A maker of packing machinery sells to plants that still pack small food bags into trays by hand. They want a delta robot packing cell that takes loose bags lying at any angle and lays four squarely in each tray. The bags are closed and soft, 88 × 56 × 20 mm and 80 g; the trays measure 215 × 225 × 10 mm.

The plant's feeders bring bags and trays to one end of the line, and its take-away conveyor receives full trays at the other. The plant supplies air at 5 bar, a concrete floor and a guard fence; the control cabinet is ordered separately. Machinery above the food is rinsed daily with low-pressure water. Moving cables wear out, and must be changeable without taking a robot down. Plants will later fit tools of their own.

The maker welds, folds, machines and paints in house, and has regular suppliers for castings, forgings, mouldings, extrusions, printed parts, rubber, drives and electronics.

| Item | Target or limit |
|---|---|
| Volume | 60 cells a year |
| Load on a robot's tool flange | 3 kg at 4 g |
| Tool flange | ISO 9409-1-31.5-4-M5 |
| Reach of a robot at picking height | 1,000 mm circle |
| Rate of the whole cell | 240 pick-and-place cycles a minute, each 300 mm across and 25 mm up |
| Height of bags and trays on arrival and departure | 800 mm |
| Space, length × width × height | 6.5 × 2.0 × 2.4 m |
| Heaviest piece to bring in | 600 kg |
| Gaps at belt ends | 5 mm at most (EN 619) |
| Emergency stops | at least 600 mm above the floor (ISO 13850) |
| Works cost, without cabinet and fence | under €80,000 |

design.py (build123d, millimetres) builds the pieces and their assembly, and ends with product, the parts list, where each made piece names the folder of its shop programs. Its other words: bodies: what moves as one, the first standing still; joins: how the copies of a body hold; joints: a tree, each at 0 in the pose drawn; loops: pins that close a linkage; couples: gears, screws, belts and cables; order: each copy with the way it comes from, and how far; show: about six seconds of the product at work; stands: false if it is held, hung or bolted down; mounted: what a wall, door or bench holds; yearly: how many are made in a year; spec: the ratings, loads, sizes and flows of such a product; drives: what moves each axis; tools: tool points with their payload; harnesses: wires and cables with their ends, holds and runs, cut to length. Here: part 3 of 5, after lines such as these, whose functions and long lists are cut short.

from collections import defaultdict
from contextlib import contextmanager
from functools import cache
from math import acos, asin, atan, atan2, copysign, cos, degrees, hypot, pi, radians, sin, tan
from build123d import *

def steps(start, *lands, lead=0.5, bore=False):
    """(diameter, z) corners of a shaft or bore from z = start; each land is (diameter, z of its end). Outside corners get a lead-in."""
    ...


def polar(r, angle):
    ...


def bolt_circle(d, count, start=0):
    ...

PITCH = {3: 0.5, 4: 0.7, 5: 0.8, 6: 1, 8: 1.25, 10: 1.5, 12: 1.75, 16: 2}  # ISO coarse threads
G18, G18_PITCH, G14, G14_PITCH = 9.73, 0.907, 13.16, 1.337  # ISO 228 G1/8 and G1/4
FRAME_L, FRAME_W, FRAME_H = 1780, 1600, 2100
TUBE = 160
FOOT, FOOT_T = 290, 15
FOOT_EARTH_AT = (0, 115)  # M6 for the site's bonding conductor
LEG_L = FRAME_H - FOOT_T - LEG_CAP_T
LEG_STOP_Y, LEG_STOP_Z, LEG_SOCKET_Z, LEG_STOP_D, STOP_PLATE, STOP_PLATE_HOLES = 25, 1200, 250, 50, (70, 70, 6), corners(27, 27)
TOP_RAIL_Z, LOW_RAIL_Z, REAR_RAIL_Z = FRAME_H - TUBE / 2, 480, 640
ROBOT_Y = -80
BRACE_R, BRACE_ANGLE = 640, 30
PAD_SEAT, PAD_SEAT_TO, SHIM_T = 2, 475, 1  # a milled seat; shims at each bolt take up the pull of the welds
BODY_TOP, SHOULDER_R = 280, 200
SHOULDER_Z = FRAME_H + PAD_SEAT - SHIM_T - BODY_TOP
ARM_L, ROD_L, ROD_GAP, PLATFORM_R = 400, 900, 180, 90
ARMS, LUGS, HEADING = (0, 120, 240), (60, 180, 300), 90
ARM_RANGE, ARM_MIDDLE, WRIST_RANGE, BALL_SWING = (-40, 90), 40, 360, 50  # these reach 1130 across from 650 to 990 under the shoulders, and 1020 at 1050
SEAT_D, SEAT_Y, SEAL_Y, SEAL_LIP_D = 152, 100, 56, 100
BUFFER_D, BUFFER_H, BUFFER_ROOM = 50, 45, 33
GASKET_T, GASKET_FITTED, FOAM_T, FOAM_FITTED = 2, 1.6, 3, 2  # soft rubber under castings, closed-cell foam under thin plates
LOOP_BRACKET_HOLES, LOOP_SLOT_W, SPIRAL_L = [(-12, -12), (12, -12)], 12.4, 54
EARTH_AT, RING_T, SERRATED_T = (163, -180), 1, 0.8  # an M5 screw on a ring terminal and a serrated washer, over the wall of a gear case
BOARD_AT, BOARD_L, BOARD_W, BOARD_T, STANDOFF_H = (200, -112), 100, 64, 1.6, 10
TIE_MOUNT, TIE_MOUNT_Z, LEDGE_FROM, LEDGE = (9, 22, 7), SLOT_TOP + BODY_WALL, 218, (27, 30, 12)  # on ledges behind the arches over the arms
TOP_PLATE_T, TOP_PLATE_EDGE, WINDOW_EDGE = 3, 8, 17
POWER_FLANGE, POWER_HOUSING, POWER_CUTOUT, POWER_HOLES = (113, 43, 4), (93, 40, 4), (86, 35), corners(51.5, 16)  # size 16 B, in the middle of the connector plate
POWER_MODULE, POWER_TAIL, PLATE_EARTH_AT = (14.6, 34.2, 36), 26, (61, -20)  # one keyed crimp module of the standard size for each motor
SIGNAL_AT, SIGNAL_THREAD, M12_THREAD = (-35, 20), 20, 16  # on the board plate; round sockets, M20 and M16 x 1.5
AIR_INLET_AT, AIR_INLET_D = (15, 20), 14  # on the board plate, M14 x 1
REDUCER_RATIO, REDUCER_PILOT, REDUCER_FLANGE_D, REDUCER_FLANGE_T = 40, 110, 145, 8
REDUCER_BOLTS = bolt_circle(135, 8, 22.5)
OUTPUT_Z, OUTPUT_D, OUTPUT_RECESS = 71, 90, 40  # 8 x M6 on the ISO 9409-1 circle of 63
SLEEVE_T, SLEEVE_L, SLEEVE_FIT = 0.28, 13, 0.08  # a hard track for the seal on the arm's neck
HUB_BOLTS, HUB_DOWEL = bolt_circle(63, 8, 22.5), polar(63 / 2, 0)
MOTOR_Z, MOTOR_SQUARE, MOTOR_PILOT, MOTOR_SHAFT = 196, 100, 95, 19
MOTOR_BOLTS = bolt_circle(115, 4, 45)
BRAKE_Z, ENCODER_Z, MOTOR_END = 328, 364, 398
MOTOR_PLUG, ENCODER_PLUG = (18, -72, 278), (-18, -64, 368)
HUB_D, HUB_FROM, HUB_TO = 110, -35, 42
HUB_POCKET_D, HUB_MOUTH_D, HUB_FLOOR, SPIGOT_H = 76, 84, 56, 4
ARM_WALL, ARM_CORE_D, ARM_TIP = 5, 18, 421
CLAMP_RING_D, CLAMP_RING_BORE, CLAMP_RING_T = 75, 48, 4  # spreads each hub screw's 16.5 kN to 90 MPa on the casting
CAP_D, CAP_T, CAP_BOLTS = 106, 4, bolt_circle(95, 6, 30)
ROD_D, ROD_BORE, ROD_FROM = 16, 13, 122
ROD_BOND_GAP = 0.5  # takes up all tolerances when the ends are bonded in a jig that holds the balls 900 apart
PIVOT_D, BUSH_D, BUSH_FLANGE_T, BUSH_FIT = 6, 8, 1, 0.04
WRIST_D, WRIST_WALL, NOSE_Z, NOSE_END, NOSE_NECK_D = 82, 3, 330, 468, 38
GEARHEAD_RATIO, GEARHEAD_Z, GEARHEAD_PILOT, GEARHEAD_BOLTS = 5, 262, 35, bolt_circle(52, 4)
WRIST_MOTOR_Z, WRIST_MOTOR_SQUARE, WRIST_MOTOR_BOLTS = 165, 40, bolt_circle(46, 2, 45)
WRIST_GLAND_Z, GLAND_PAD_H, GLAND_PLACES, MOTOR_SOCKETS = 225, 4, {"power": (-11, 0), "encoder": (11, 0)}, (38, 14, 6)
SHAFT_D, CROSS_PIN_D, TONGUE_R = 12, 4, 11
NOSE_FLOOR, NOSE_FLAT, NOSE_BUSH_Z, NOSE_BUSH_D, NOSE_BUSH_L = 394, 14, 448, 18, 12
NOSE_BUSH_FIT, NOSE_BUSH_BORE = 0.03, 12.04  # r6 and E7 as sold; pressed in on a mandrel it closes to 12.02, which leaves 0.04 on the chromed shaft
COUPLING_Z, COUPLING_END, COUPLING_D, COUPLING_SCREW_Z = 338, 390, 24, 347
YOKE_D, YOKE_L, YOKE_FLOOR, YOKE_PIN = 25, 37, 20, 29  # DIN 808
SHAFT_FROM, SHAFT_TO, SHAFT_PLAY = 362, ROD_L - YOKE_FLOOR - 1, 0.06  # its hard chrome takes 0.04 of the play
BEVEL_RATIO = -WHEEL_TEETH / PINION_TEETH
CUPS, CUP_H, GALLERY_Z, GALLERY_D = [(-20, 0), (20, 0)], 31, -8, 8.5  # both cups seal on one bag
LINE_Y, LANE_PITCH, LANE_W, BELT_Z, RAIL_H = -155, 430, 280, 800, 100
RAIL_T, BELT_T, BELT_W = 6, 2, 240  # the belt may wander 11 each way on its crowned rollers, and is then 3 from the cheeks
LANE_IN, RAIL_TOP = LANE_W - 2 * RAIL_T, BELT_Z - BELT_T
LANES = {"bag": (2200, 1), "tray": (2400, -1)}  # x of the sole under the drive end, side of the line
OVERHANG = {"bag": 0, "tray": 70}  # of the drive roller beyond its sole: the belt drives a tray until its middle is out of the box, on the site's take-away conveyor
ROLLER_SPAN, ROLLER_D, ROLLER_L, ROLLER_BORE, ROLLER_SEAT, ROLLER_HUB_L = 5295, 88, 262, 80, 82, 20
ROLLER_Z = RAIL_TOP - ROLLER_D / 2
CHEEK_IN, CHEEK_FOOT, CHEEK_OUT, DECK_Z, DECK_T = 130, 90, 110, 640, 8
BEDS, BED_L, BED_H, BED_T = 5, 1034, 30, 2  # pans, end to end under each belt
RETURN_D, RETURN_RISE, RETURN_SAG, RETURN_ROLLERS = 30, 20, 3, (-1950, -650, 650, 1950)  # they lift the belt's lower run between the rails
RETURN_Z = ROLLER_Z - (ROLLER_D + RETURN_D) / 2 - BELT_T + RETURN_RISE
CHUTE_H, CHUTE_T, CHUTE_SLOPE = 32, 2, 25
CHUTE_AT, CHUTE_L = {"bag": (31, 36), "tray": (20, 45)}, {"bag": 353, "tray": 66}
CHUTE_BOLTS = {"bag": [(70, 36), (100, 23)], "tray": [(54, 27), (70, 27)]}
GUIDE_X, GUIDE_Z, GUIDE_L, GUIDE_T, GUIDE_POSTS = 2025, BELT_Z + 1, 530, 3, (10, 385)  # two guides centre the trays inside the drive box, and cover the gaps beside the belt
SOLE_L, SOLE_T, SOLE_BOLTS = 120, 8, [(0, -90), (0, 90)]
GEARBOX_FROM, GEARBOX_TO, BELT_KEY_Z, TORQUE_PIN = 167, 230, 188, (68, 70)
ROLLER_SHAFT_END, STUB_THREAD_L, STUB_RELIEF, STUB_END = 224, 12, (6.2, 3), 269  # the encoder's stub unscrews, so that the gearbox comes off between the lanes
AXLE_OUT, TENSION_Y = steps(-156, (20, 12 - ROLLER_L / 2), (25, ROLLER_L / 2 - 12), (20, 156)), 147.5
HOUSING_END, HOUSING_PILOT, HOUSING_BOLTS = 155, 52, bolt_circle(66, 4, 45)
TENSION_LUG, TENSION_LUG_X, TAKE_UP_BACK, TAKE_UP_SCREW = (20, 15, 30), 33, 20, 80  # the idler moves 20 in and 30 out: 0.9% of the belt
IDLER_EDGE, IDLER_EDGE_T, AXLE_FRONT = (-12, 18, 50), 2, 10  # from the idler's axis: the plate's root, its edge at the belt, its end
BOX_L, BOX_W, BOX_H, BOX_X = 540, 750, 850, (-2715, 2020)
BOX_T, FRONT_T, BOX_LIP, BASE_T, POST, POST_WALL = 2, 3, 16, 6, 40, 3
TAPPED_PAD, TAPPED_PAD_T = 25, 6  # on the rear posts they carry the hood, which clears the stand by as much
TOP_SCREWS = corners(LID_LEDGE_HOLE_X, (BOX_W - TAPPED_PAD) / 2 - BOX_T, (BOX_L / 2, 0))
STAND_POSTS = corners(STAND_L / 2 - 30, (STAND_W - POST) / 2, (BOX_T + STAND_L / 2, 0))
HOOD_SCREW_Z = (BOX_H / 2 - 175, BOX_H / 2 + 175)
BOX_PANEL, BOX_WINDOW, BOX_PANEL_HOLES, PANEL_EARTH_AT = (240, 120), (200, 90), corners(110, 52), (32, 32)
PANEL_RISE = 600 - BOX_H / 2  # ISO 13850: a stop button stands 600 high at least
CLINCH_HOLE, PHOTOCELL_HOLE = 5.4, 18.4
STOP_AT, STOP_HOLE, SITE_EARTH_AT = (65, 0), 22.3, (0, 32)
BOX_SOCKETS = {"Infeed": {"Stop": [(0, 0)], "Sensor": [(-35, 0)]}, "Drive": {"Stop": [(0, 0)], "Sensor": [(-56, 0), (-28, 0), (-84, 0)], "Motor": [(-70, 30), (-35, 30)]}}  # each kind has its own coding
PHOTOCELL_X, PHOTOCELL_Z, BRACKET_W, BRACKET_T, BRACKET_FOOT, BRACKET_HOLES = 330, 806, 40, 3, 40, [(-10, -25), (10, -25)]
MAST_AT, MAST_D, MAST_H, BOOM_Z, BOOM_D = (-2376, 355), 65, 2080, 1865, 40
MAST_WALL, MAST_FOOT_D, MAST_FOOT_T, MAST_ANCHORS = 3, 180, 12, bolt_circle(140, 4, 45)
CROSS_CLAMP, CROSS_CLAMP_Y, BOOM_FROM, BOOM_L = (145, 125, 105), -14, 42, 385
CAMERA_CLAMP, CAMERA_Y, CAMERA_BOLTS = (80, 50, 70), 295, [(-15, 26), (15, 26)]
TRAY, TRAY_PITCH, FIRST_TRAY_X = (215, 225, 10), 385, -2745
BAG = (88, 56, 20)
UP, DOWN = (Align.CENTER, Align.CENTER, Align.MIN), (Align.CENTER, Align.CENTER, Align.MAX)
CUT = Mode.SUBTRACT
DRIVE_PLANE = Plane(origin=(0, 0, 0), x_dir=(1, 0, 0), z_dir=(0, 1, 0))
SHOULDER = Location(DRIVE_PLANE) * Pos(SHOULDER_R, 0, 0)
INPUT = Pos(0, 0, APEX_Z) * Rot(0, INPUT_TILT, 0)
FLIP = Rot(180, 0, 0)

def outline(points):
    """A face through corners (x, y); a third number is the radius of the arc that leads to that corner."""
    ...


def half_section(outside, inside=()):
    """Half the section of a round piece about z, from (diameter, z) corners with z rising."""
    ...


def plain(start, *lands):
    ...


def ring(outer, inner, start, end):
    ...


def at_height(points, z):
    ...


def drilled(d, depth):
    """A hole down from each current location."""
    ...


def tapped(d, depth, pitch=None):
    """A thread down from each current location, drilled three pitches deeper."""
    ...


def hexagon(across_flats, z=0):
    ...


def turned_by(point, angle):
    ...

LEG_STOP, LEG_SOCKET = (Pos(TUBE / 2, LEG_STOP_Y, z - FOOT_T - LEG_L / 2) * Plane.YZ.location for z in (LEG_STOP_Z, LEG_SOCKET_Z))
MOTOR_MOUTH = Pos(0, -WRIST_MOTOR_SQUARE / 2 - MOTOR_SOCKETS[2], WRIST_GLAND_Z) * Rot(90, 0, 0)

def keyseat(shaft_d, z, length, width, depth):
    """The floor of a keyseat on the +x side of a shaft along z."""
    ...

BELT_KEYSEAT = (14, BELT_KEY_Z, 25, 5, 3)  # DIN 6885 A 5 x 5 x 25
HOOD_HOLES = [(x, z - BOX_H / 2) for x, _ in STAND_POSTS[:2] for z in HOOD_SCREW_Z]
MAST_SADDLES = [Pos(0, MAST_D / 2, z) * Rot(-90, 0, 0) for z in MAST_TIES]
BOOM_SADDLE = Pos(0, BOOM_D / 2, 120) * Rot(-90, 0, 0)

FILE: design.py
def make_mast():
    with BuildPart() as mast:
        revolve(ring(MAST_D, MAST_D - 2 * MAST_WALL, MAST_FOOT_T, MAST_H))
        with Locations(MAST_SADDLES):
            drilled(3, 2 * MAST_WALL)
    return mast.part


def make_mast_foot():
    with BuildPart() as foot:
        with BuildSketch():
            Circle(MAST_FOOT_D / 2)
            with Locations(MAST_ANCHORS):
                Circle(7, mode=CUT)
        extrude(amount=MAST_FOOT_T)
    return foot.part


def make_boom():
    with BuildPart() as boom:
        revolve(ring(BOOM_D, BOOM_D - 2 * MAST_WALL, 0, BOOM_L))
        with Locations(BOOM_SADDLE):
            drilled(3, 2 * MAST_WALL)
    return boom.part


CLAMP_PLAY = 0.2
CLAMP_FRONT, CLAMP_BACK = CROSS_CLAMP_Y - CROSS_CLAMP[1] / 2, CROSS_CLAMP_Y + CROSS_CLAMP[1] / 2
MAST_SCREW_Z, BOOM_SCREW_Y = (-30, 30), -60
MAST_SCREWS = [Pos(0, CLAMP_BACK, z) * Rot(-90, 0, 0) for z in MAST_SCREW_Z]
BOOM_SCREW = Pos(0, BOOM_SCREW_Y, -CROSS_CLAMP[2] / 2) * Rot(180, 0, 0)


def make_cross_clamp():
    with BuildPart() as clamp:
        with BuildSketch(), Locations((0, CROSS_CLAMP_Y)):
            Rectangle(*CROSS_CLAMP[:2])
        extrude(amount=CROSS_CLAMP[2] / 2, both=True)
        Hole((MAST_D + CLAMP_PLAY) / 2)
        with Locations(Plane.XZ.offset(-CLAMP_FRONT)):
            drilled(BOOM_D + CLAMP_PLAY, -CLAMP_FRONT - BOOM_FROM)
        with Locations(MAST_SCREWS):
            drilled(10, CLAMP_BACK)
        with Locations(BOOM_SCREW):
            drilled(10, CROSS_CLAMP[2] / 2)
    return clamp.part


def make_camera_clamp():
    with BuildPart() as clamp:
        with BuildSketch(Plane.XZ):
            RectangleRounded(CAMERA_CLAMP[0], CAMERA_CLAMP[2], 3)
            Circle((BOOM_D + CLAMP_PLAY) / 2, mode=CUT)
        extrude(amount=CAMERA_CLAMP[1] / 2, both=True)
        with Locations(Plane.YZ.offset(CAMERA_CLAMP[0] / 2)):
            drilled(10, CAMERA_CLAMP[0] / 2)
        with Locations(CAMERA_SEAT), Locations(CAMERA_BOLTS):
            tapped(4, 10)
    return clamp.part


CAMERA_SEAT = Plane((-CAMERA_CLAMP[0] / 2, 0, 0), x_dir=(0, -1, 0), z_dir=(-1, 0, 0)).location


# ======== Standard parts and bought units

KEY_SIZE = {3: 2.5, 4: 3, 5: 4, 6: 5, 8: 6, 16: 14}
CAP_HEAD = {3: 5.5, 4: 7, 5: 8.5, 6: 10, 8: 13, 16: 24}
BUTTON_HEAD = {4: (7.6, 2.5), 5: (9.5, 3), 6: (10.5, 4)}  # across, key
BEARINGS = {"6004": (20, 27, 42, 12), "6804": (20, 23.8, 32, 7), "6901": (12, 15.8, 24, 6), "6902": (15, 19.2, 28, 7)}  # bore, inner ring, outside, width


def round_part(outside, inside=()):
    with BuildPart() as part:
        revolve(half_section(outside, inside))
    return part.part


def socket_screw(outside, key, depth):
    with BuildPart() as screw:
        revolve(half_section(outside))
        extrude(hexagon(key, outside[-1][1]), -depth, mode=CUT)
    return screw.part


def shank(d, length):
    return [(d - PITCH[d], -length), (d, PITCH[d] / 2 - length), (d, 0)]


def cap_screw(d, length):
    return socket_screw([*shank(d, length), (CAP_HEAD[d], 0), (CAP_HEAD[d], d)], KEY_SIZE[d], 0.55 * d)


def button_screw(d, length):
    head, key = BUTTON_HEAD[d]
    return socket_screw([*shank(d, length), (head, 0), (0.95 * head, 0.2 * d), (0.8 * d, 0.55 * d)], key, 0.33 * d)


def set_screw(d, length):
    return socket_screw(shank(d, length), d / 2, 0.4 * d)


def take_up_screw():
    with BuildPart() as screw:
        revolve(half_section(shank(8, TAKE_UP_SCREW)))
        extrude(hexagon(13), 5.3)
    return screw.part


def locknut(d, across_flats):
    with BuildPart() as nut:
        extrude(hexagon(across_flats), d / 2)
        Hole(d / 2)
    return nut.part


def stiff_nut():
    with BuildPart() as nut:
        extrude(hexagon(13), 6.8)
        revolve(half_section([(12.2, 6.8), (10.4, 9.2)]))
        Hole(8 / 2)
    return nut.part


def washer(bore, outside, t):
    return round_part(plain(0, (outside, t)), plain(0, (bore, t)))


def slotted_shim():
    with BuildPart() as shim:
        with BuildSketch():
            RectangleRounded(50, 50, 3)
            with Locations((-25, 0)):
                SlotCenterToCenter(50, 17, mode=CUT)
        extrude(amount=SHIM_T)
    return shim.part


def serrated_washer(d):
    bore, outside = {4: (4.3, 8), 5: (5.3, 10), 6: (6.4, 11), 8: (8.4, 15)}[d]
    return washer(bore, outside, SERRATED_T)


def clinch_nut():
    return round_part(plain(-0.9, (CLINCH_HOLE, 0), (7.9, 2)), plain(-0.9, (4, 2)))


def dowel(d, length):
    return round_part(steps(0, (d, length)))


def spring_pin():
    return round_part(steps(-12, (CROSS_PIN_D, 12), lead=0.3), plain(-12, (2.4, 12)))


def ball_row(size, play=0):
    bore, _, outside, width = BEARINGS[size]
    return Pos(0, 0, width / 2) * Torus((bore + outside) / 4, (outside - bore) / 7 + play)


def inner_ring(size):
    bore, race, _, width = BEARINGS[size]
    return round_part(plain(0, (race, width)), steps(0, (bore, width), lead=0.3, bore=True)) - ball_row(size, 0.05)


def outer_ring(size):
    _, race, outside, width = BEARINGS[size]
    return round_part(steps(0, (outside, width), lead=0.3), plain(0, (race + 0.1, width))) + ball_row(size)


def shaft_seal(d, outside, width):
    """DIN 3760 A: the air side on z = 0."""
    r, h = d / 2, (outside - d) / 2
    case = [(0.93, 0), (1, 0.1), (1, 0.9), (0.93, 1), (0.76, 1), (0.72, 0.28)]
    lip = [(0.3, 0.28), (0.3, 0.56), (0.4, 0.66), (0.3, 0.95), (0.23, 0.95), (0, 0.72), (0.22, 0)]
    with BuildPart() as seal:
        revolve(Plane.XZ * outline([*((r + a * h, b * width) for a, b in case), *((r + a * width, b * width) for a, b in lip)]))
    return seal.part


def union_seal():
    """Two PTFE lips in a steel case, one facing each way."""
    with BuildPart() as seal:
        revolve(Plane.XZ * outline([(6, 0.6), (6.6, 0.4), (8, 2.6), (8.6, 0), (10.7, 0), (11, 0.5), (11, 6.5), (10.7, 7), (8.6, 7), (8, 4.4), (6.6, 6.6), (6, 6.4), (7.2, 3.5)]))
    return seal.part


def o_ring(bore, cord):
    with BuildPart() as seal:
        Torus((bore + cord) / 2, cord / 2)
    return seal.part


def parallel_key(width, length):
    with BuildPart() as key:
        with BuildSketch():
            SlotOverall(length, width)
        extrude(amount=width)
    return key.part


def flanged_bush():
    return round_part([(BUSH_D - 0.6, -3), (BUSH_D + BUSH_FIT, -2.5), *plain(0, (BUSH_D + BUSH_FIT, 0), (12, BUSH_FLANGE_T))[1:]], plain(-3, (PIVOT_D + 0.05, BUSH_FLANGE_T)))


def nose_bush():
    return round_part(steps(0, (NOSE_BUSH_D + NOSE_BUSH_FIT, NOSE_BUSH_L)), steps(0, (NOSE_BUSH_BORE, NOSE_BUSH_L), bore=True))


def hexagon_fitting(outside, across_flats, height, bore):
    with BuildPart() as fitting:
        revolve(half_section(outside))
        extrude(hexagon(across_flats), height)
        Hole(bore / 2)
    return fitting.part


def cable_gland():
    return hexagon_fitting(plain(-8, (12, 5.5), (16.7, 17)) + [(12, 22)], 15, 3.5, 7)


def spiral_gland():
    return hexagon_fitting(plain(-8, (12, 5.5), (16.7, 17)) + [(12, 22), (11, SPIRAL_L)], 15, 3.5, 7)


def motor_gland():
    return hexagon_fitting(plain(-8, (16, 3.5), (15.2, 5.5), (21.2, 20)) + [(15.2, 25)], 19, 3.5, 8)


def push_in_fitting():
    return hexagon_fitting(plain(-6, (G18, 0), (11.8, 19)), 13, 5, 4.5)


def exhaust_fitting():
    return hexagon_fitting(plain(-8, (G14, 0), (14, 20)), 17, 5, 6)


def bulkhead_union():
    return hexagon_fitting(plain(-18, (11.8, -10), (14, 0), (11.8, 12)), 17, 4, 4.5)


def silencer():
    return hexagon_fitting(plain(-8, (G14, 0)), 16, 6, 8)


def wear_sleeve():
    return round_part(plain(0, (OUTPUT_D + 2 * SLEEVE_T, SLEEVE_L)), plain(0, (OUTPUT_D - SLEEVE_FIT, SLEEVE_L)))


def rubber_buffer():
    return round_part([*plain(-10, (10, 0), (BUFFER_D, BUFFER_H - 4)), (BUFFER_D - 8, BUFFER_H)])


def tube_plug(bore, head, length):
    return round_part(steps(-length, (bore + 0.04, 0), (head, 2)), plain(-length, (bore - 4, 0)))


def rod_tube(d):
    start = ROD_FROM + ROD_BOND_GAP
    return round_part(plain(start, (d, ROD_L - start)), plain(start, (ROD_BORE, ROD_L - start)))


def square_body(size, corner, z):
    """A motor's square section with its corners taken off."""
    with BuildSketch(Plane.XY.offset(z)) as sketch:
        Rectangle(size, size)
        chamfer(sketch.vertices(), corner)
    return sketch.sketch


def reducer_case():
    with BuildPart() as case:
        revolve(half_section(steps(OUTPUT_Z + 7, (REDUCER_PILOT - 0.02, SEAT_Y), (REDUCER_FLANGE_D, SEAT_Y + REDUCER_FLANGE_T), (115, 165))))
        extrude(square_body(MOTOR_SQUARE + 2, 5, MOTOR_Z), 164 - MOTOR_Z)
        revolve(half_section(plain(OUTPUT_Z, (OUTPUT_D + 0.1, 86), (100.1, 140.1), (50.1, 158), (44, MOTOR_Z - 4), (MOTOR_PILOT + 0.04, MOTOR_Z))), mode=CUT)
        with at_height(REDUCER_BOLTS, SEAT_Y + REDUCER_FLANGE_T):
            drilled(5.5, REDUCER_FLANGE_T)
        with at_height(MOTOR_BOLTS, MOTOR_Z):
            drilled(8, 18)
    return case.part


def reducer_output():
    with BuildPart() as output:
        revolve(half_section(plain(OUTPUT_Z, (OUTPUT_D, 86.1), (100, 140)), plain(OUTPUT_Z, (OUTPUT_RECESS, OUTPUT_Z + 6))))
        with Locations(Pos(0, 0, OUTPUT_Z) * Rot(180, 0, 0)), Locations(*HUB_BOLTS, HUB_DOWEL):
            drilled(6, 14)
    return output.part


def keyed_hub(outside, bore, start, end, width, reach):
    with BuildPart() as hub:
        revolve(half_section(outside, plain(start, (bore, end))))
        with Locations((0, 0, start)):
            Box(reach, width, end - start, align=(Align.MIN, Align.CENTER, Align.MIN), mode=CUT)
    return hub.part


def keyed_shaft(outside, seat):
    with BuildPart() as shaft:
        revolve(half_section(outside))
        extrude(keyseat(*seat), seat[3])
    return shaft.part


def reducer_input():
    return keyed_hub(plain(140.2, (50, 157.9), (40, MOTOR_Z - 6)), MOTOR_SHAFT + 0.02, MOTOR_Z - 40, MOTOR_Z, 6.02, 12.3)


def angled_socket(mouth, d):
    """A motor's connector: it stands on the case and looks toward the shaft's end."""
    x, y, z = mouth
    with Locations((x, y, z)):
        Cylinder(d / 2, d + 8, align=UP)
    with Locations((x, y, z + 8)):
        Box(d + 2, -y - 32, d + 1, align=(Align.CENTER, Align.MIN, Align.MIN))


def servo_stator():
    with BuildPart() as stator:
        extrude(square_body(MOTOR_SQUARE, 4, MOTOR_Z), 12)
        extrude(square_body(MOTOR_SQUARE, 20, MOTOR_Z), BRAKE_Z - MOTOR_Z)
        revolve(half_section(steps(MOTOR_Z - 3, (MOTOR_PILOT, MOTOR_Z + 1))))
        angled_socket(MOTOR_PLUG, 20)
        with at_height(MOTOR_BOLTS, BRAKE_Z):
            drilled(20, BRAKE_Z - MOTOR_Z - 12)
            drilled(9, BRAKE_Z - MOTOR_Z)
        revolve(half_section(plain(MOTOR_Z - 3, (MOTOR_SHAFT + 0.1, MOTOR_Z + 24), (57, BRAKE_Z - 14), (MOTOR_SHAFT + 0.1, BRAKE_Z))), mode=CUT)
    return stator.part


def servo_rotor():
    lands = plain(MOTOR_Z - 40, (MOTOR_SHAFT, MOTOR_Z + 24.1), (56, BRAKE_Z - 14.1), (MOTOR_SHAFT, ENCODER_Z - 8), (64, ENCODER_Z - 4), (9, MOTOR_END - 14))
    return keyed_shaft(lands, (MOTOR_SHAFT, MOTOR_Z - 23, 28, 6, 3.5))


def servo_brake():
    return round_part(plain(BRAKE_Z, (92, ENCODER_Z)), plain(BRAKE_Z, (24, ENCODER_Z - 8.3), (68, ENCODER_Z - 3.7), (24, ENCODER_Z)))


def servo_encoder():
    with BuildPart() as encoder:
        revolve(half_section([(84, ENCODER_Z), (82, MOTOR_END - 4), (74, MOTOR_END)], plain(ENCODER_Z, (9.2, MOTOR_END - 13))))
        angled_socket(ENCODER_PLUG, 14)
    return encoder.part


def gearhead_case():
    with BuildPart() as case:
        revolve(half_section(plain(GEARHEAD_Z + 12, (42, NOSE_Z - 8), (62, NOSE_Z), (GEARHEAD_PILOT - 0.03, NOSE_Z + 5))))
        extrude(square_body(42, 3, GEARHEAD_Z), 13)
        revolve(half_section(plain(GEARHEAD_Z, (30.04, GEARHEAD_Z + 3), (22.1, 296), (32.1, 318.1), (SHAFT_D + 0.1, NOSE_Z + 5))), mode=CUT)
        with at_height(GEARHEAD_BOLTS, NOSE_Z):
            drilled(4.5, 8)
        with at_height(WRIST_MOTOR_BOLTS, GEARHEAD_Z + 10):
            drilled(4, 10)
    return case.part


def gearhead_output():
    return keyed_shaft(plain(296.1, (32, 318), (SHAFT_D - 0.02, SHAFT_FROM - 4)), (SHAFT_D, COUPLING_SCREW_Z + 1, 16, 4, 2.5))


def gearhead_input():
    return keyed_hub(plain(GEARHEAD_Z + 4, (22, 295.9)), 8.02, GEARHEAD_Z, GEARHEAD_Z + 25, 3.02, 5.4)


def wrist_stator():
    with BuildPart() as stator:
        extrude(square_body(WRIST_MOTOR_SQUARE, 2, WRIST_MOTOR_Z), GEARHEAD_Z - WRIST_MOTOR_Z)
        with Locations(MOTOR_MOUTH):
            Box(*MOTOR_SOCKETS, align=DOWN)
        revolve(half_section(plain(GEARHEAD_Z, (30, GEARHEAD_Z + 2.5))))
        with at_height(WRIST_MOTOR_BOLTS, GEARHEAD_Z):
            drilled(4.5, 5)
        with at_height(bolt_circle(46, 4, 45), GEARHEAD_Z - 5):
            drilled(9.5, GEARHEAD_Z - WRIST_MOTOR_Z)
        revolve(half_section([(0, WRIST_MOTOR_Z + 15), *plain(WRIST_MOTOR_Z + 15, (8.1, WRIST_MOTOR_Z + 40), (19, GEARHEAD_Z - 12), (8.1, GEARHEAD_Z + 3))]), mode=CUT)
    return stator.part


def wrist_rotor():
    return keyed_shaft(plain(WRIST_MOTOR_Z + 16, (8, WRIST_MOTOR_Z + 40.1), (18, GEARHEAD_Z - 12.1), (8, GEARHEAD_Z + 25)), (8, GEARHEAD_Z + 16, 14, 3, 1.8))


def joint_yoke():
    """Half a universal joint: the centre at the origin, the hub along z, its trunnions along y."""
    with BuildPart() as yoke:
        with BuildSketch(Plane.XZ):
            add(outline([(4, 0), (3.2, 9), (4, YOKE_FLOOR - 3), (YOKE_D, YOKE_L - 8), (YOKE_D, YOKE_L), (-YOKE_D, YOKE_L), (-YOKE_D, YOKE_L - 8), (-4, YOKE_FLOOR - 3), (-3.2, 9), (-4, 0)]))
            Circle(4)
        extrude(amount=YOKE_D, both=True)
        Cylinder(YOKE_D / 2, 2 * YOKE_L, mode=Mode.INTERSECT)
        Box(YOKE_D, 17, 2 * (YOKE_FLOOR - 3), mode=CUT)
        with Locations((0, 0, YOKE_L)):
            drilled(SHAFT_D + 0.03, YOKE_L - YOKE_FLOOR)
        with Locations(Rot(90, 0, 0)):
            Hole(5.05 / 2)
        with Locations(Pos(0, 0, YOKE_PIN) * Rot(0, 90, 0)):
            Hole(CROSS_PIN_D / 2)
    return yoke.part


def joint_cross():
    with BuildPart() as cross:
        Box(9, 9, 9)
        with Locations(Rot(90, 0, 0), Rot(0, 90, 0)):
            Cylinder(3.5, 16.9)
            Cylinder(2.5, YOKE_D - 1)
    return cross.part


def belt_outline(r, overhang):
    """Round the end rollers at this radius, and sagging over the return rollers."""
    run = [(x, RETURN_RISE - r) for x in RETURN_ROLLERS] + [((a + b) / 2, RETURN_RISE - RETURN_SAG - r) for a, b in zip(RETURN_ROLLERS, RETURN_ROLLERS[1:])]
    with BuildSketch() as sketch:
        with Locations((overhang / 2, 0)):
            SlotCenterToCenter(ROLLER_SPAN + overhang, 2 * r)
        add(outline([(-ROLLER_SPAN / 2, -r), (ROLLER_SPAN / 2 + overhang, -r), *sorted(run, reverse=True)]), mode=CUT)
    return sketch.sketch


def conveyor_belt(lane):
    with BuildPart() as belt:
        with BuildSketch(Plane.XZ):
            add(belt_outline(ROLLER_D / 2 + BELT_T, OVERHANG[lane]))
            add(belt_outline(ROLLER_D / 2, OVERHANG[lane]), mode=CUT)
        extrude(amount=BELT_W / 2, both=True)
    return belt.part


RETURN_ENDS = [turn * Pos(0, 0, LANE_IN / 2) for turn in (Rot(0, 0, 0), FLIP)]


def return_axle():
    with BuildPart() as axle:
        Cylinder(5, LANE_IN)
        with Locations(RETURN_ENDS):
            drilled(6, 14)
    return axle.part


def return_roller():
    return round_part(steps(-ROLLER_L / 2, (RETURN_D, ROLLER_L / 2)), plain(-ROLLER_L / 2, (10.1, ROLLER_L / 2)))


GEARBOX_MID = (GEARBOX_FROM + GEARBOX_TO) / 2
GEARMOTOR_GLAND, TERMINAL_DEPTH = Pos(45, 235, GEARBOX_MID) * Rot(-90, 0, 0), 24
TETHER_BOLTS, BELT_ENCODER_PLUG = bolt_circle(60, 2), Rot(0, 0, 75) * Pos(32, 0, GEARBOX_TO + 19) * Rot(0, 90, 0)


def gearmotor_case():
    """Worm gearbox on the roller's shaft (z), with its motor hanging down (+y) and a torque arm."""
    with BuildPart() as case:
        with BuildSketch(Plane.XY.offset(GEARBOX_FROM)), Locations((-10, 5)):
            RectangleRounded(97, 90, 12)
        extrude(amount=GEARBOX_TO - GEARBOX_FROM)
        revolve(Pos(-30, 0, GEARBOX_MID) * Rot(-90, 0, 0) * half_section([(50, 45), (60, 57), (90, 60), (90, 70), (112, 80), (112, 250), (96, 262)]), Axis((-30, 0, GEARBOX_MID), (0, 1, 0)))
        with Locations(GEARMOTOR_GLAND):
            Box(60, 80, 85, align=DOWN)
        with BuildSketch(Plane.XY.offset(GEARBOX_FROM)):
            SlotCenterPoint(Vector(TORQUE_PIN) * 0.66, TORQUE_PIN, 28)
        extrude(amount=-5)
        with at_height([TORQUE_PIN], GEARBOX_FROM):
            Cylinder(10, GEARBOX_FROM - LANE_W / 2, align=DOWN)
            drilled(8.5, GEARBOX_FROM - LANE_W / 2)
        revolve(half_section(plain(GEARBOX_FROM - 5, (25.1, GEARBOX_MID - 10.1), (50.1, GEARBOX_MID + 10.1), (25.1, GEARBOX_TO))), mode=CUT)
        with at_height(TETHER_BOLTS, GEARBOX_TO):
            drilled(4, 10)
        with Locations(GEARMOTOR_GLAND):
            drilled(16, TERMINAL_DEPTH)
    return case.part


def gearmotor_output():
    return keyed_hub(plain(GEARBOX_FROM, (25, GEARBOX_MID - 10), (50, GEARBOX_MID + 10), (25, GEARBOX_TO)), 14, GEARBOX_FROM, GEARBOX_TO, 5.04, 9.3)


def belt_encoder_case():
    with BuildPart() as case:
        with BuildSketch(Plane.XY.offset(GEARBOX_TO)):
            SlotOverall(72, 40)
        extrude(amount=1)
        revolve(half_section(plain(GEARBOX_TO, (42, 261))))
        with Locations(BELT_ENCODER_PLUG):
            Cylinder(7, 14, align=DOWN)
        revolve(half_section(plain(GEARBOX_TO, (28, GEARBOX_TO + 3), (16.1, 242), (30.1, 247.1), (16.1, 261))), mode=CUT)
        with at_height(TETHER_BOLTS, GEARBOX_TO + 1):
            drilled(4.5, 1)
    return case.part


ENCODER_SCREW = Pos(9, 0, STUB_END - 4) * Rot(0, 90, 0)


def belt_encoder_hub():
    with BuildPart() as hub:
        revolve(half_section(plain(234, (16, 242.1), (30, 247), (16, 261.2), (20, STUB_END)), plain(234, (10, STUB_END))))
        with Locations(ENCODER_SCREW * Pos(0, 0, 1)):
            drilled(4, 8)
    return hub.part


MODULE_PLACES = [Pos((k - 1.5) * POWER_MODULE[0], 0, -POWER_TAIL) for k in range(4)]
MODULE_CATCH = Pos(0, 0, POWER_TAIL + 3)
PE_TERMINALS = [Pos(x, 0, 4 - POWER_TAIL) * FLIP for x in (-36, 36)]


def power_socket():
    """A low metal housing, with the frame for its modules and two earth terminals behind the panel."""
    length, width, _ = POWER_MODULE
    with BuildPart() as socket:
        with BuildSketch():
            RectangleRounded(*POWER_FLANGE)
            with Locations(POWER_HOLES):
                Circle(4.5 / 2, mode=CUT)
        extrude(amount=4)
        with BuildSketch():
            RectangleRounded(*POWER_HOUSING)
        extrude(amount=14)
        Box(POWER_CUTOUT[0] - 1, POWER_CUTOUT[1] - 1, POWER_TAIL - 4, align=DOWN)
        Box(len(MODULE_PLACES) * length, width, 2 * POWER_TAIL, mode=CUT)
        with Locations([place * MODULE_CATCH for place in MODULE_PLACES]):
            Box(6.4, width + 1.2, 2.2, mode=CUT)
    return socket.part


def power_module():
    with BuildPart() as module:
        Box(*POWER_MODULE, align=UP)
        with BuildSketch(Plane(MODULE_CATCH * Plane.YZ.location)):
            Trapezoid(POWER_MODULE[1] + 1, 2, 76)
        extrude(amount=3, both=True)
        with Locations((0, 0, POWER_MODULE[2])), GridLocations(6.4, 6.8, 2, 4):
            drilled(3, 8)
    return module.part


def round_socket(lands, across_flats):
    with BuildPart() as socket:
        revolve(half_section(lands))
        extrude(hexagon(across_flats), 4)
    return socket.part


SOCKET_BACK_Z, SOCKET_MOUTH_Z, INNER_MOUTH_Z = -10, 14, -22


def lead_socket():
    return round_socket(plain(SOCKET_BACK_Z, (M12_THREAD, 0), (14, SOCKET_MOUTH_Z)), 19)


def feed_through():
    return round_socket(plain(INNER_MOUTH_Z, (14, SOCKET_BACK_Z), (M12_THREAD, 0), (12, SOCKET_MOUTH_Z)), 19)


def signal_socket():
    return round_socket(plain(SOCKET_BACK_Z, (SIGNAL_THREAD, 0), (23, 18)), 25)


def socket_nut(d, across_flats):
    with BuildPart() as nut:
        extrude(hexagon(across_flats), 4)
        Hole(d / 2)
    return nut.part


def eared_box(size, holes):
    """A small unit with a mounting ear at each end."""
    with BuildPart() as unit:
        Box(*size, align=UP)
        Box(2 * holes[1][0] + 10, 12, 3, align=UP)
        with at_height(holes, 3):
            drilled(3.4, 3)
    return unit.part


EJECTOR, BATTERY = (76, 20, 42), (56, 18, 18)


def standoff():
    with BuildPart() as post:
        extrude(hexagon(5.5), STANDOFF_H)
        revolve(half_section(shank(3, 6)))
        with Locations((0, 0, STANDOFF_H)):
            drilled(3, 7)
    return post.part


def tie_mount():
    """A saddle: the cable lies along y, and its tie passes under the bridge beside the screw."""
    with BuildPart() as mount:
        Box(*TIE_MOUNT, align=UP)
        with Locations((0, 0, TIE_MOUNT[2])):
            drilled(6.5, TIE_MOUNT[2] - 3)
            drilled(3.4, TIE_MOUNT[2])
        with Locations((0, -6.8, 2), (0, 6.8, 2)):
            Box(TIE_MOUNT[0], 5.2, 2.5, align=UP, mode=CUT)
    return mount.part


def stop_button():
    return round_part([*plain(-13, (22, 0), (29.5, 11), (24, 20), (40, 34)), (30, 39)])


def stop_contacts():
    with BuildPart() as block:
        revolve(half_section(plain(-15, (29, -TOP_PLATE_T))))
        with Locations((0, 0, -15)):
            Box(30, 38, 32, align=DOWN)
        drilled(22, 14)
    return block.part


def photocell():
    with BuildPart() as cell:
        revolve(half_section(plain(-22, (12, -12), (18, 48))))
        extrude(hexagon(24), 4)
    return cell.part


CAMERA_PLUG = (0, 19, 29)


def camera():
    """On its foot plate (z = 0), looking down along -y."""
    with BuildPart() as unit:
        with Locations((0, -5, 0)):
            Box(44, 76, 5, align=UP)
        with BuildSketch(Plane.XZ.offset(-CAMERA_PLUG[1])), Locations((0, CAMERA_PLUG[2])):
            RectangleRounded(54, 52, 8)
        extrude(amount=68)
        revolve(Pos(0, 0, CAMERA_PLUG[2]) * Rot(90, 0, 0) * half_section(plain(48, (36, 62), (46, 84), (54, 104)), [(0, 100), (46, 100), (48, 104)]), Axis((0, 0, CAMERA_PLUG[2]), (0, 1, 0)))
        with at_height(CAMERA_BOLTS, 5):
            drilled(4.5, 5)
    return unit.part


def tray():
    with BuildPart() as dish:
        with BuildSketch():
            RectangleRounded(*TRAY[:2], 8)
        extrude(amount=TRAY[2])
        offset(amount=-1, openings=dish.faces().sort_by(Axis.Z)[-1])
    return dish.part


def food_bag():
    with BuildPart() as bag:
        with BuildSketch():
            RectangleRounded(*BAG[:2], 16)
        extrude(amount=BAG[2])
        fillet(bag.edges().filter_by(Plane.XY), 8)
    return bag.part


def circlip(groove, t, back, lug, hole, gap):
    """DIN 471, fitted: the ring thins toward its lugs."""
    inner, across = groove / 2, gap / 2 + hole
    down = (Align.CENTER, Align.MAX)
    with BuildPart() as clip:
        with BuildSketch() as flat:
            with Locations((0, 0.2 * back)):
                Circle(inner + 0.8 * back)
            with Locations((-across, -0.6 * inner), (across, -0.6 * inner)):
                Rectangle(2 * hole, inner + lug, align=down)
            Circle(inner + lug, mode=Mode.INTERSECT)
            Circle(inner, mode=CUT)
            Rectangle(gap, inner + 2 * lug, align=down, mode=CUT)
            fillet(flat.vertices(), 0.15 * back)
            with Locations([(x, -(((inner + lug - hole) ** 2 - x**2) ** 0.5)) for x in (-across, across)]):
                Circle(hole / 2, mode=CUT)
        extrude(amount=t)
    return clip.part


def bore_circlip(groove, t, back, lug, hole, gap):
    """DIN 472, fitted: its lugs point inward."""
    eyes = [polar((groove - lug) / 2 - 0.1, a - 90) for a in (-gap, gap)]
    with BuildPart() as clip:
        with BuildSketch():
            Circle(groove / 2)
            with Locations((0, -0.2 * back)):
                Circle(groove / 2 - 0.8 * back, mode=CUT)
            add(outline([(0, 0), *(polar(groove, a - 90) for a in (-gap, gap))]), mode=CUT)
            with Locations(eyes):
                Circle(lug / 2)
                Circle(hole / 2, mode=CUT)
        extrude(amount=t)
    return clip.part


def cup_fitting():
    return hexagon_fitting([(G18 - 1.1, -7.5), *plain(-6.95, (G18, 0), (8, 11))], 14, 5, 3.5)


def suction_cup():
    outside = [(6, 5), (6, 11), (13.8, 16.6), (13.8, 17.9), (9.6, 23.5), (15, CUP_H)]
    with BuildPart() as cup:
        revolve(Plane.XZ * outline([*outside, *((r - 2, z) for r, z in reversed(outside))]))
    return cup.part


# ======== The cell, copy by copy in the order of assembly
# Screws, studs and set screws go in with thread locker, and threads that pass a sealed wall with sealant.
# Screws at the reducers are of class 12.9; those on covers and links over the food are stainless. Floor anchors and the guard fence belong to the site.
# The three ranges together reach further than the links and the belts allow. In every mode, axis jogging too, the controller keeps the tool above the belts and inside the workspace,
# where the rods lean 39 degrees at most and the universal joint bends 45. The balls' swing leaves 11 more for an overrun, or for one arm run from the mastering pose on to its lower buffer.

PLACES, BODIES = defaultdict(list), defaultdict(list, ground=[])
JOINS, JOINTS, LOOPS, COUPLES, DRIVES, TOOLS, MOUNTED, HARNESSES, ORDER = [], [], [], [], [], [], [], [], [[]]
X, Y, Z = Vector(1, 0, 0), Vector(0, 1, 0), Vector(0, 0, 1)


def point(place, *local):
    return [round(c, 12) for c in (place * Pos(*local)).position]


def way(place, local=Z):
    return [round(c, 12) for c in (place * Pos(local)).position - place.position]


def copy(piece, place, body="ground"):
    PLACES[piece].append(place)
    BODIES[body].append(f"{piece}-{len(PLACES[piece])}")
    return BODIES[body][-1]


def put(names, coming, travel, **how):
    ORDER[-1].append({"put": list(names), **({} if "path" in how else {"from": list(coming), "travel": travel}), **how})


def join(name, how, *others):
    JOINS.extend([name, other, how] for other in others)


def fit(piece, place, body="ground", coming=Z, travel=60, held=None, **how):
    """One copy, which comes from a side of its own frame; held is its join and the copies that it is joined to."""
    name = copy(piece, place, body)
    put([name], way(place, coming), travel, **how)
    if held:
        join(name, *held)
    return name


def screws(piece, face, holes, body="ground", travel=60):
    names = [copy(piece, face * Pos(x, y), body) for x, y in holes]
    put(names, way(face), travel)
    return names


def washered(piece, under, t, face, holes, travel=60):
    screws(under, face, holes, travel=travel)
    screws(piece, face * Pos(0, 0, t), holes, travel=travel)


def bonded(piece, d, face, holes, travel=60):
    """Screws in a painted piece: under the first, a serrated washer bites through the paint and earths it."""
    washered(piece, f"Serrated washer M{d}", SERRATED_T, face, holes[:1], travel)
    if holes[1:]:
        screws(piece, face, holes[1:], travel=travel)


def gasket(piece, face, foam=False, **how):
    """A flat seal at its free thickness, sunk equally into both faces; gives the place of what squeezes it."""
    free, fitted = (FOAM_T, FOAM_FITTED) if foam else (GASKET_T, GASKET_FITTED)
    fit(piece, face * Pos(0, 0, (fitted - free) / 2), **how)
    return face * Pos(0, 0, fitted)


def unit(place, parts, coming=Z, travel=60):
    """The parts (piece, body) of one bought unit."""
    names = [copy(piece, place, body) for piece, body in parts]
    put(names, way(place, coming), travel)
    return names


def bearing(size, place, fixed, turning, coming=Z, travel=60):
    return unit(place, [(f"Bearing {size} outer", fixed), (f"Bearing {size} inner", turning)], coming, travel)


@contextmanager
def group(name, *path):
    """A sub-assembly that is built aside; path leads from its place outward."""
    ORDER.append([])
    yield
    built = ORDER.pop()
    ORDER[-1] += [{"group": name, "steps": built}, {"put": [f"@{name}"], "path": [list(move) for move in path]}]


def hinge(name, on, moves, place, **more):
    JOINTS.append({"name": name, "type": "hinge", "on": on, "moves": moves, "at": point(place, 0, 0, 0), "axis": way(place), **more})

def pin_loop(first, second, place, **more):
    LOOPS.append({"between": [first, second], "at": point(place, 0, 0, 0), "axis": way(place), **more})


def trunnions(first, second, place, span):
    """A pin that is borne at both of its ends."""
    for side in (-1, 1):
        pin_loop(first, second, place * Pos(0, 0, side * span / 2))


def frame_at(origin, x_dir, z_dir):
    z_dir = z_dir.normalized()
    return Plane(origin, x_dir=x_dir - z_dir * x_dir.dot(z_dir), z_dir=z_dir).location


def shoulder_angles(x, y, z):
    """Degrees below horizontal of the three arms, with the platform's centre at x, y from the robot's axis and z above the floor."""
    angles = []
    for arm in ARMS:
        out, across = turned_by((x, y), -HEADING - arm)
        out, down = out + PLATFORM_R - SHOULDER_R, SHOULDER_Z - z
        reach = hypot(out, down)
        angles.append(degrees(atan2(down, out) - acos((reach**2 + ARM_L**2 + across**2 - ROD_L**2) / (2 * ARM_L * reach))))
    return angles


def rod_pair(base, deck, arm, angle):
    """The frame of a parallelogram, with z down its middle, and the way across its elbow."""
    elbow = base * Rot(0, 0, arm) * SHOULDER * Rot(0, 0, angle) * Pos(ARM_L, 0, 0)
    across = Vector(way(elbow))
    return frame_at(elbow.position, across, (deck * Rot(0, 0, arm) * Pos(PLATFORM_R, 0, 0)).position - elbow.position), across


def wrist_angle(at, turn):
    """Degrees of the wrist shaft for a turn of the tool with the platform at a place: the controller takes out the universal joint's lead and lag."""
    deck, pinion = Pos(*at) * Rot(0, 0, HEADING), turn * BEVEL_RATIO
    pair, _ = rod_pair(Pos(0, 0, SHOULDER_Z) * Rot(0, 0, HEADING), deck, ARMS[0], shoulder_angles(*at)[0])
    x, y, _ = way((pair * Rot(0, 0, -pinion)).inverse() * deck * INPUT * Rot(0, 0, pinion), Y)
    return degrees(atan2(y, x)) - pinion


def build_frame(station):
    """Welded from left to right, all seams MAG fillets and flare grooves."""
    x, y = (FRAME_L - TUBE) / 2, (FRAME_W - TUBE) / 2
    axis = station * Pos(0, ROBOT_Y, 0)

    def leg(a, b, coming):
        foot = fit("Foot plate", station * Pos(a * x, b * y, 0), coming=coming, travel=400)
        post = fit("Leg" if b > 0 else "Front leg", station * Pos(a * x, b * y, FOOT_T + LEG_L / 2), coming=coming, travel=400, held=("weld", foot))
        fit("Leg cap", station * Pos(a * x, b * y, FOOT_T + LEG_L), held=("weld", post))
        MOUNTED.append(foot)
        return post

    def portal(a):
        with group(f"portal {len(PLACES['Leg']) + 1}", X * 500):
            rear = leg(a, 1, Z)
            rails = [fit("Cross rail", station * Pos(a * x, 0, z) * Rot(90, 0, -90), travel=300, held=("weld", rear)) for z in (TOP_RAIL_Z, LOW_RAIL_Z)]
            front = leg(a, -1, -Y)
            join(front, "weld", *rails)
        return {1: rear, -1: front, "top": rails[0]}

    left = portal(-1)
    rails = [(b, fit("Long rail", station * Pos(0, b * y, z) * Rot(0, 90, 0), travel=300, held=("weld", left[b]))) for b, z in ((1, TOP_RAIL_Z), (-1, TOP_RAIL_Z), (1, REAR_RAIL_Z), (-1, LOW_RAIL_Z))]
    right = portal(1)
    for b, rail in rails:
        join(rail, "weld", right[b])
    carriers = [fit("Corner brace", axis * Rot(0, 0, angle) * Pos(0, BRACE_R, TOP_RAIL_Z) * Rot(0, flip, 0), coming=up, travel=250, held=("weld", rails[0][1], side["top"]))
                for side, angle, flip, up in ((right, BRACE_ANGLE - 90, 0, Z), (left, 90 - BRACE_ANGLE, 180, -Z))]
    for carrier, angle in zip([*carriers, rails[1][1]], (BRACE_ANGLE, 180 - BRACE_ANGLE, 270)):
        fit("Robot pad", axis * Rot(0, 0, angle) * Pos(0, 0, FRAME_H), held=("weld", carrier))  # bolted to a setting jig while they are welded
    bonded("Screw M6x10", 6, station * Pos(-x, y, FOOT_T), [FOOT_EARTH_AT])
    for side in (left, right):
        fit_leg_stop(side[-1])


def fit_leg_stop(leg):
    name, seat = f"{leg.lower().replace('-', ' ')} stop", place_of(leg) * LEG_STOP
    face = seat * Pos(0, 0, TOP_PLATE_T)
    socket = fit("Leg socket", place_of(leg) * LEG_SOCKET)
    with group(name, X * 100):
        fit("Stop plate", seat)
        fit("Stop button", face)
        contacts = fit("Stop contacts", face, coming=-Z)
    screws("Button screw M4x8", face, STOP_PLATE_HOLES)
    down_the_leg = [LEG_STOP_Z - LEG_SOCKET_Z + 80, point(seat, 0, -90, -105), point(place_of(leg) * LEG_SOCKET, 0, 90, -80)]
    lay(name, socket, stop_terminals(contacts), end_on(socket, "lead", Pos(0, 0, SOCKET_BACK_Z) * FLIP), down_the_leg, switch_cable(STOP_NETS, 0.05))


def build_stand(box):
    base = fit("Stand base", box)
    feet = [Pos(*point(box, *at, 0)) for at in STAND_POSTS]
    posts = [fit("Stand post", foot, held=("weld", base)) for foot in feet]
    for foot, post in zip(feet, posts):
        for z in HOOD_SCREW_Z * (foot.position.Y > LINE_Y):
            fit("Tapped pad", foot * Pos(0, POST / 2, z) * Rot(-90, 0, 0), held=("weld", post))
    deck = fit("Stand deck", box * Pos(0, 0, DECK_Z - DECK_T), held=("weld", *posts))
    fit("Box front", box * Plane.YZ.offset(BOX_T - FRONT_T).location, coming=-Z, travel=20, held=("weld", base, deck))
    MOUNTED.append(base)


def close_box(box, end):
    rear = Pos(box.position) * Pos(0, 0, BOX_H / 2) * Rot(0, 0 if end == "Drive" else 180, 0)
    face = rear * DRIVE_PLANE.offset(BOX_W / 2).location
    window = Pos(0, 0, PANEL_RISE) * face * Pos(BOX_L / 2, 0)
    with group(f"{end.lower()} hood", Z * (BOX_H + 50)):
        hood = fit(f"{end} hood", rear)
        for _, y in TOP_SCREWS[::2]:
            fit("Lid ledge", box * Pos(BOX_L / 2, y, BOX_H - BOX_T - TAPPED_PAD_T), held=("weld", hood))
        for x, y in BOX_PANEL_HOLES:
            fit("Clinch nut", window * Pos(x, y, -BOX_T) * FLIP, held=("press", hood))
    washered("Button screw M5x12", "Large washer M5", 1, face, HOOD_HOLES)
    seat, parts = window * Pos(0, 0, TOP_PLATE_T), {}
    with group(f"{end.lower()} panel", Y * 150):
        panel = fit(f"{end} panel", window)
        if end == "Drive":
            parts["earth"] = fit_panel_earth(window * Pos(*PANEL_EARTH_AT), panel)
            bonded("Screw M6x10", 6, seat, [SITE_EARTH_AT])
        for kind, places in BOX_SOCKETS[end].items():
            parts[kind] = [fit_socket(f"{kind} socket", M12_THREAD, seat * Pos(*at)) for at in places]
        fit("Stop button", seat * Pos(*STOP_AT))
        parts["contacts"] = fit("Stop contacts", seat * Pos(*STOP_AT), coming=-Z)
    bonded("Button screw M4x8", 4, seat, BOX_PANEL_HOLES)
    fit("Box top", box * Pos(0, 0, BOX_H - BOX_T))
    washered("Button screw M5x12", "Large washer M5", 1, box * Pos(0, 0, BOX_H), TOP_SCREWS)
    return parts


def fit_socket(piece, thread, face):
    socket = fit(piece, face)
    fit(f"Socket nut M{thread}", face * Pos(0, 0, -TOP_PLATE_T) * FLIP)
    return socket


def fit_panel_earth(back, panel):
    fit("Clinch nut", back * FLIP, held=("press", panel))
    return fit_earth(back * FLIP * Pos(0, 0, 2), 4, 6)


def head_of(lane):
    x, side = LANES[lane]
    return Pos(x + OVERHANG[lane], LINE_Y + side * LANE_PITCH / 2, ROLLER_Z)


def fit_tray_guides(mouth, rails, cheeks):
    for b, *walls in zip((1, -1), rails, cheeks):
        posts = [fit("Guide post", mouth * Pos(x, b * TENSION_Y, -TENSION_LUG[2] / 2), coming=Y * b, held=("weld", wall)) for x, wall in zip(GUIDE_POSTS, walls)]
        fit("Tray guide", mouth * Pos(0, 0, GUIDE_T / 2) * Rot(90 - 90 * b, 0, 0) * Pos(0, 0, -GUIDE_T / 2), coming=Z * b, held=("weld", *posts))


def fit_return_roller(body, place):
    _, roller = unit(place, [("Return axle", "ground"), ("Return roller", body)], Y)
    for end in RETURN_ENDS:
        fit("Button screw M6x16", place * end * Pos(0, 0, RAIL_T), travel=30)
    hinge(body, "ground", body, place)
    return roller


def build_lane(lane):
    head, side = head_of(lane), LANES[lane][1]
    heel = head * Pos(-OVERHANG[lane], 0, 0)
    middle, tail = heel * Pos(-ROLLER_SPAN / 2, 0, 0), heel * Pos(-ROLLER_SPAN, 0, 0) * Rot(0, 0, 180)
    drive, idle = f"{lane} belt", f"{lane} idler"
    with group(f"{lane} lane", Z * 260, X * 6500):  # stitch welded
        rails = [fit("Side rail", middle * Pos(0, (LANE_IN + RAIL_T) / 2, RAIL_TOP - RAIL_H / 2 - ROLLER_Z))]
        beds = [fit("Slider bed", middle * Pos((k - BEDS // 2) * BED_L, 0, RAIL_TOP - ROLLER_Z), coming=-Y, held=("weld", rails[0])) for k in range(BEDS)]
        rails.append(fit("Side rail", middle * Pos(0, -(LANE_IN + RAIL_T) / 2, RAIL_TOP - RAIL_H / 2 - ROLLER_Z), coming=-Y, held=("weld", *beds)))
        for end, sole, piece, order in ((head, heel, "Outlet cheek" if OVERHANG[lane] else "Head cheek", rails), (tail, tail, "Tail cheek", rails[::-1])):
            cheeks = [fit(piece, end * Pos(0, y, 0) * Plane.XZ.location, coming=X, held=("weld", rail)) for y, rail in zip((LANE_W / 2, -LANE_IN / 2), order)]
            fit("Lane sole", sole * Pos(0, 0, DECK_Z - ROLLER_Z), coming=-Z, held=("weld", *cheeks))
            if lane == "tray" and end is head:
                fit_tray_guides(Pos(GUIDE_X, head.position.Y, GUIDE_Z), rails, cheeks)
        for b, cheek in zip((1, -1), cheeks):
            fit("Tension lug", tail * Pos(-TENSION_LUG_X - TENSION_LUG[0] / 2, b * TENSION_Y, 0), coming=Y * b, held=("weld", cheek))
        returns = {f"{lane} return roller {k}": middle * Pos(x, 0, RETURN_Z - ROLLER_Z) * Rot(-90, 0, 0) for k, x in enumerate(RETURN_ROLLERS, 1)}
        carriers = [fit_return_roller(body, place) for body, place in returns.items()]
    for end in (heel, tail):
        screws("Screw M8x16", end * Pos(0, 0, DECK_Z + SOLE_T - ROLLER_Z), SOLE_BOLTS, travel=200)

    def roller(axle, body, hub_piece):
        tube = fit("Roller tube", axle, body)
        ends = [axle * turn * Pos(0, 0, -ROLLER_L / 2) for turn in (Rot(0, 0, 0), FLIP)]
        return tube, ends, lambda end: fit(hub_piece, end, body, -Z, 160, ("press", tube))

    axle = frame_at(head.position, X * -side, Y * -side)  # z toward the gap between the lanes, y down
    with group(f"{lane} drive roller", X * 150, Z * 300):
        driver, ends, hub_at = roller(axle, drive, "Drive hub")
        shaft = fit("Roller shaft", axle, drive, travel=320, held=("press", hub_at(ends[0])))
        join(shaft, "press", hub_at(ends[1]))
    for place in (axle, axle * FLIP):
        with group(f"bearing housing {len(PLACES['Bearing housing']) + 1}", way(place, Z * 140), Z * 300):
            housing = fit("Bearing housing", place)
            outer, inner = bearing("6004", place * Pos(0, 0, LANE_W / 2), "ground", drive, -Z)
        join(outer, "press", housing)
        join(inner, "press", shaft)
        screws("Screw M6x16", place * Pos(0, 0, HOUSING_END - 5), HOUSING_BOLTS, travel=30)
    fit("Key 5x5x25", axle * Pos(BELT_KEYSEAT[0] / 2 - BELT_KEYSEAT[4], 0, BELT_KEY_Z) * Rot(0, 90, 0), drive, travel=20, held=("press", shaft))
    motor = [copy("Gearmotor", axle), copy("Gearmotor output", axle, drive)]
    # Gearmotor and encoder come and go between the lanes, through the box's top; the bag lane's motor passes beside its shaft.
    off_shaft = [Z * 58, X * 95, Z * -41.5] if lane == "bag" else [Z * 90, X * -OVERHANG[lane]]
    ORDER[-1].append({"put": motor, "path": [way(axle, move) for move in (*off_shaft, Y * -400)]})
    screws("Screw M8x45", axle * Pos(0, 0, GEARBOX_FROM), [TORQUE_PIN], travel=50)
    fit("Torque arm nut", axle * Pos(*TORQUE_PIN, LANE_IN / 2) * FLIP, travel=30)
    gland = fit("Motor gland", axle * GEARMOTOR_GLAND)
    with group(f"{lane} belt encoder", way(axle, Z * 19), Z * 200):
        fit("Encoder stub", axle, drive)
        encoder = unit(axle, [("Belt encoder", "ground"), ("Belt encoder hub", drive)], travel=40)
        fit("Set screw M4x4", axle * ENCODER_SCREW, drive)
    screws("Button screw M4x8", axle * Pos(0, 0, GEARBOX_TO + 1), TETHER_BOLTS, travel=40)
    hinge(drive, "ground", drive, head * Rot(-90, 0, 0))

    idler_axle = tail * Rot(-90, 0, 0)
    with group(f"{lane} idler roller", X * -150, Z * 300):
        follower, ends, hub_at = roller(idler_axle, idle, "Idler hub")
        hubs = [hub_at(end) for end in ends]
        first = bearing("6004", ends[0], idle, "ground", -Z)
        spindle = fit("Idler axle", idler_axle, travel=320)
        second = bearing("6004", ends[1], idle, "ground", -Z)
        for end in ends:
            fit("Axle ring", end * FLIP)
    for hub, (outer, inner) in zip(hubs, (first, second)):
        join(outer, "press", hub)
        join(inner, "press", spindle)
    fit("Idler edge", tail, travel=150)
    for y in (-TENSION_Y, TENSION_Y):
        along = tail * Pos(0, y, 0) * Rot(0, 90, 0)
        with group(f"take-up {len(PLACES['Take-up screw']) + 1}", way(along, Z * 160)):
            fit("Take-up screw", along * Pos(0, 0, TAKE_UP_SCREW - TENSION_LUG_X))
            fit("Take-up nut", along * Pos(0, 0, AXLE_FRONT + IDLER_EDGE_T), coming=-Z)
    hinge(idle, "ground", idle, tail * Rot(90, 0, 0))
    belt = fit(f"{lane.capitalize()} belt", middle, held=("rests", *beds), in_place="opened")  # hot spliced on the lane and stretched over its rollers
    COUPLES.append({"follows": idle, "drive": drive, "between": [follower, driver], "belt": belt})
    COUPLES.extend({"follows": body, "drive": drive, "between": [carrier, driver], "belt": belt, "crossed": True} for body, carrier in zip(returns, carriers))
    DRIVES.append({"joint": drive, "by": motor, "rated": 5, "peak": 9, "speed": 1750})
    return belt, motor[0], gland, encoder[0]


def fit_chutes():
    """The bag chute is screwed between its cheeks, the tray chute over them."""
    edge = {lane: head_of(lane) * Pos(x, 0, z) for lane, (x, z) in CHUTE_AT.items()}
    fit("Tray chute", edge["tray"], coming=X, travel=150)
    fit("Bag chute", edge["bag"] * Rot(0, CHUTE_SLOPE, 0), travel=150)
    for lane, face in (("tray", LANE_W / 2 + CHUTE_T), ("bag", CHUTE_T - LANE_IN / 2)):
        for b in (1, -1):
            screws("Button screw M6x8", head_of(lane) * Rot(90 * b, 0, 0) * Pos(0, 0, face), [(x, b * z) for x, z in CHUTE_BOLTS[lane]], travel=30)


def fit_photocell(bracket):
    eye = bracket * Pos(0, BRACKET_T, PHOTOCELL_Z - DECK_Z) * Rot(-90, 0, 0)
    with group(f"photocell {len(PLACES['Photocell']) + 1}", Z * 250):
        fit("Photocell bracket", bracket)
        cell = fit("Photocell", eye)
        fit("Photocell nut", eye * Pos(0, 0, -BRACKET_T) * FLIP, travel=30)
    return cell, screws("Screw M6x10", bracket * Pos(0, 0, BRACKET_T), BRACKET_HOLES, travel=250)[0]


def build_shoulder(tag, number, seat, angles, casting):
    """Seal, reducer, motor and upper arm of one shoulder; seat has z along the shoulder."""
    joint, arm, rotor = f"{tag} J{number}", f"{tag} arm {number}", f"{tag} rotor {number}"
    angle = angles[number - 1]
    others = {f"{tag} J{k}": round(ARM_MIDDLE - a, 1) for k, a in enumerate(angles, 1) if k != number}  # the balls allow the whole swing from there
    fit("Shoulder seal", seat * Pos(0, 0, SEAL_Y), travel=400, held=("press", casting))
    swung = seat * Rot(0, 0, angle)
    output, sun = copy("Reducer output", swung, arm), copy("Reducer input", seat, rotor)
    put([copy("Reducer case", seat), output, sun], way(seat), 400)
    screws("Screw M5x20", seat * Pos(0, 0, SEAT_Y + REDUCER_FLANGE_T), REDUCER_BOLTS, travel=400)
    motor = unit(seat, [("Servo stator", "ground"), ("Servo rotor", rotor), ("Servo brake", "ground"), ("Servo encoder", "ground")], travel=400)
    screws("Screw M8x25", seat * Pos(0, 0, MOTOR_Z + 12), MOTOR_BOLTS, travel=300)
    fit("Dowel 6x20", swung * Pos(*HUB_DOWEL, OUTPUT_Z - 10), arm, -Z, 40, ("press", output))
    with group(arm, way(seat, Z * -27), Z * -400):
        link = fit("Upper arm", swung, arm)
        fit("Wear sleeve", swung * Pos(0, 0, SEAL_Y), arm, held=("press", link))
    fit("Clamp ring", swung * Pos(0, 0, HUB_FLOOR) * FLIP, arm, travel=125)
    screws("Screw M6x30", swung * Pos(0, 0, HUB_FLOOR - CLAMP_RING_T) * FLIP, HUB_BOLTS, arm, 125)  # 8 x 16.5 kN hold 620 N m by friction
    cap = gasket("Cap gasket", swung * Pos(0, 0, HUB_FROM) * FLIP, body=arm, travel=30)
    fit("Hub cap", cap, arm, travel=30)
    screws("Button screw M4x12", cap * Pos(0, 0, CAP_T), CAP_BOLTS, arm, 30)
    fit("Core plug", swung * Pos(ARM_TIP, 0, 0) * Rot(0, 90, 0), arm, travel=30, held=("glue", link))
    hinge(joint, "ground", arm, seat * Pos(0, 0, SEAT_Y), range=[round(end - angle, 1) for end in ARM_RANGE], after=others)
    hinge(rotor, "ground", rotor, seat * Pos(0, 0, MOTOR_Z + 10))
    COUPLES.append({"follows": rotor, "drive": joint, "ratio": REDUCER_RATIO, "between": [sun, output], "unit": True})
    # J1, which carries the wrist drive, works hardest: 305 by 25 at 150 cycles a minute asks about 255 N m at its peak and 147 rms; 3 kg over 305 in 0.25 s asks 200 and 114.
    # The motor's 6.4 N m would give 238 at 93%; under its sealed cover it is rated at 4.6 N m, half of its copper loss. The amplifier limits the peak to the reducer's.
    DRIVES.append({"joint": joint, "by": motor[:2], "rated": 170, "peak": 350, "speed": 675, "brake": True})  # 4500 rpm
    return motor


def build_connector_plate(tag, place, parts):
    """The power socket's modules are crimped to their cables, and click into it from behind while the plate is held off the lid."""
    face = place * Pos(0, 0, TOP_PLATE_T)
    with group(f"{tag} connector plate", Z * 60):
        plate = fit("Connector plate", place)
        parts["plate earth"] = fit_panel_earth(place * Pos(*PLATE_EARTH_AT), plate)
        seat = gasket("Socket gasket", face, foam=True)
        socket = fit("Power socket", seat)
        parts["power"] = [socket, *(fit("Power module", seat * at, coming=-Z, held=("snap", socket)) for at in MODULE_PLACES)]
        screws("Button screw M4x10", seat * Pos(0, 0, 4), POWER_HOLES)


def build_board_plate(tag, place, parts):
    face = place * Pos(0, 0, TOP_PLATE_T)
    with group(f"{tag} board plate", Z * 60):
        fit("Board plate", place)
        parts["signal"] = fit_socket("Signal socket", SIGNAL_THREAD, face * Pos(*SIGNAL_AT))
        parts["air inlet"] = fit("Bulkhead union", face * Pos(*AIR_INLET_AT))
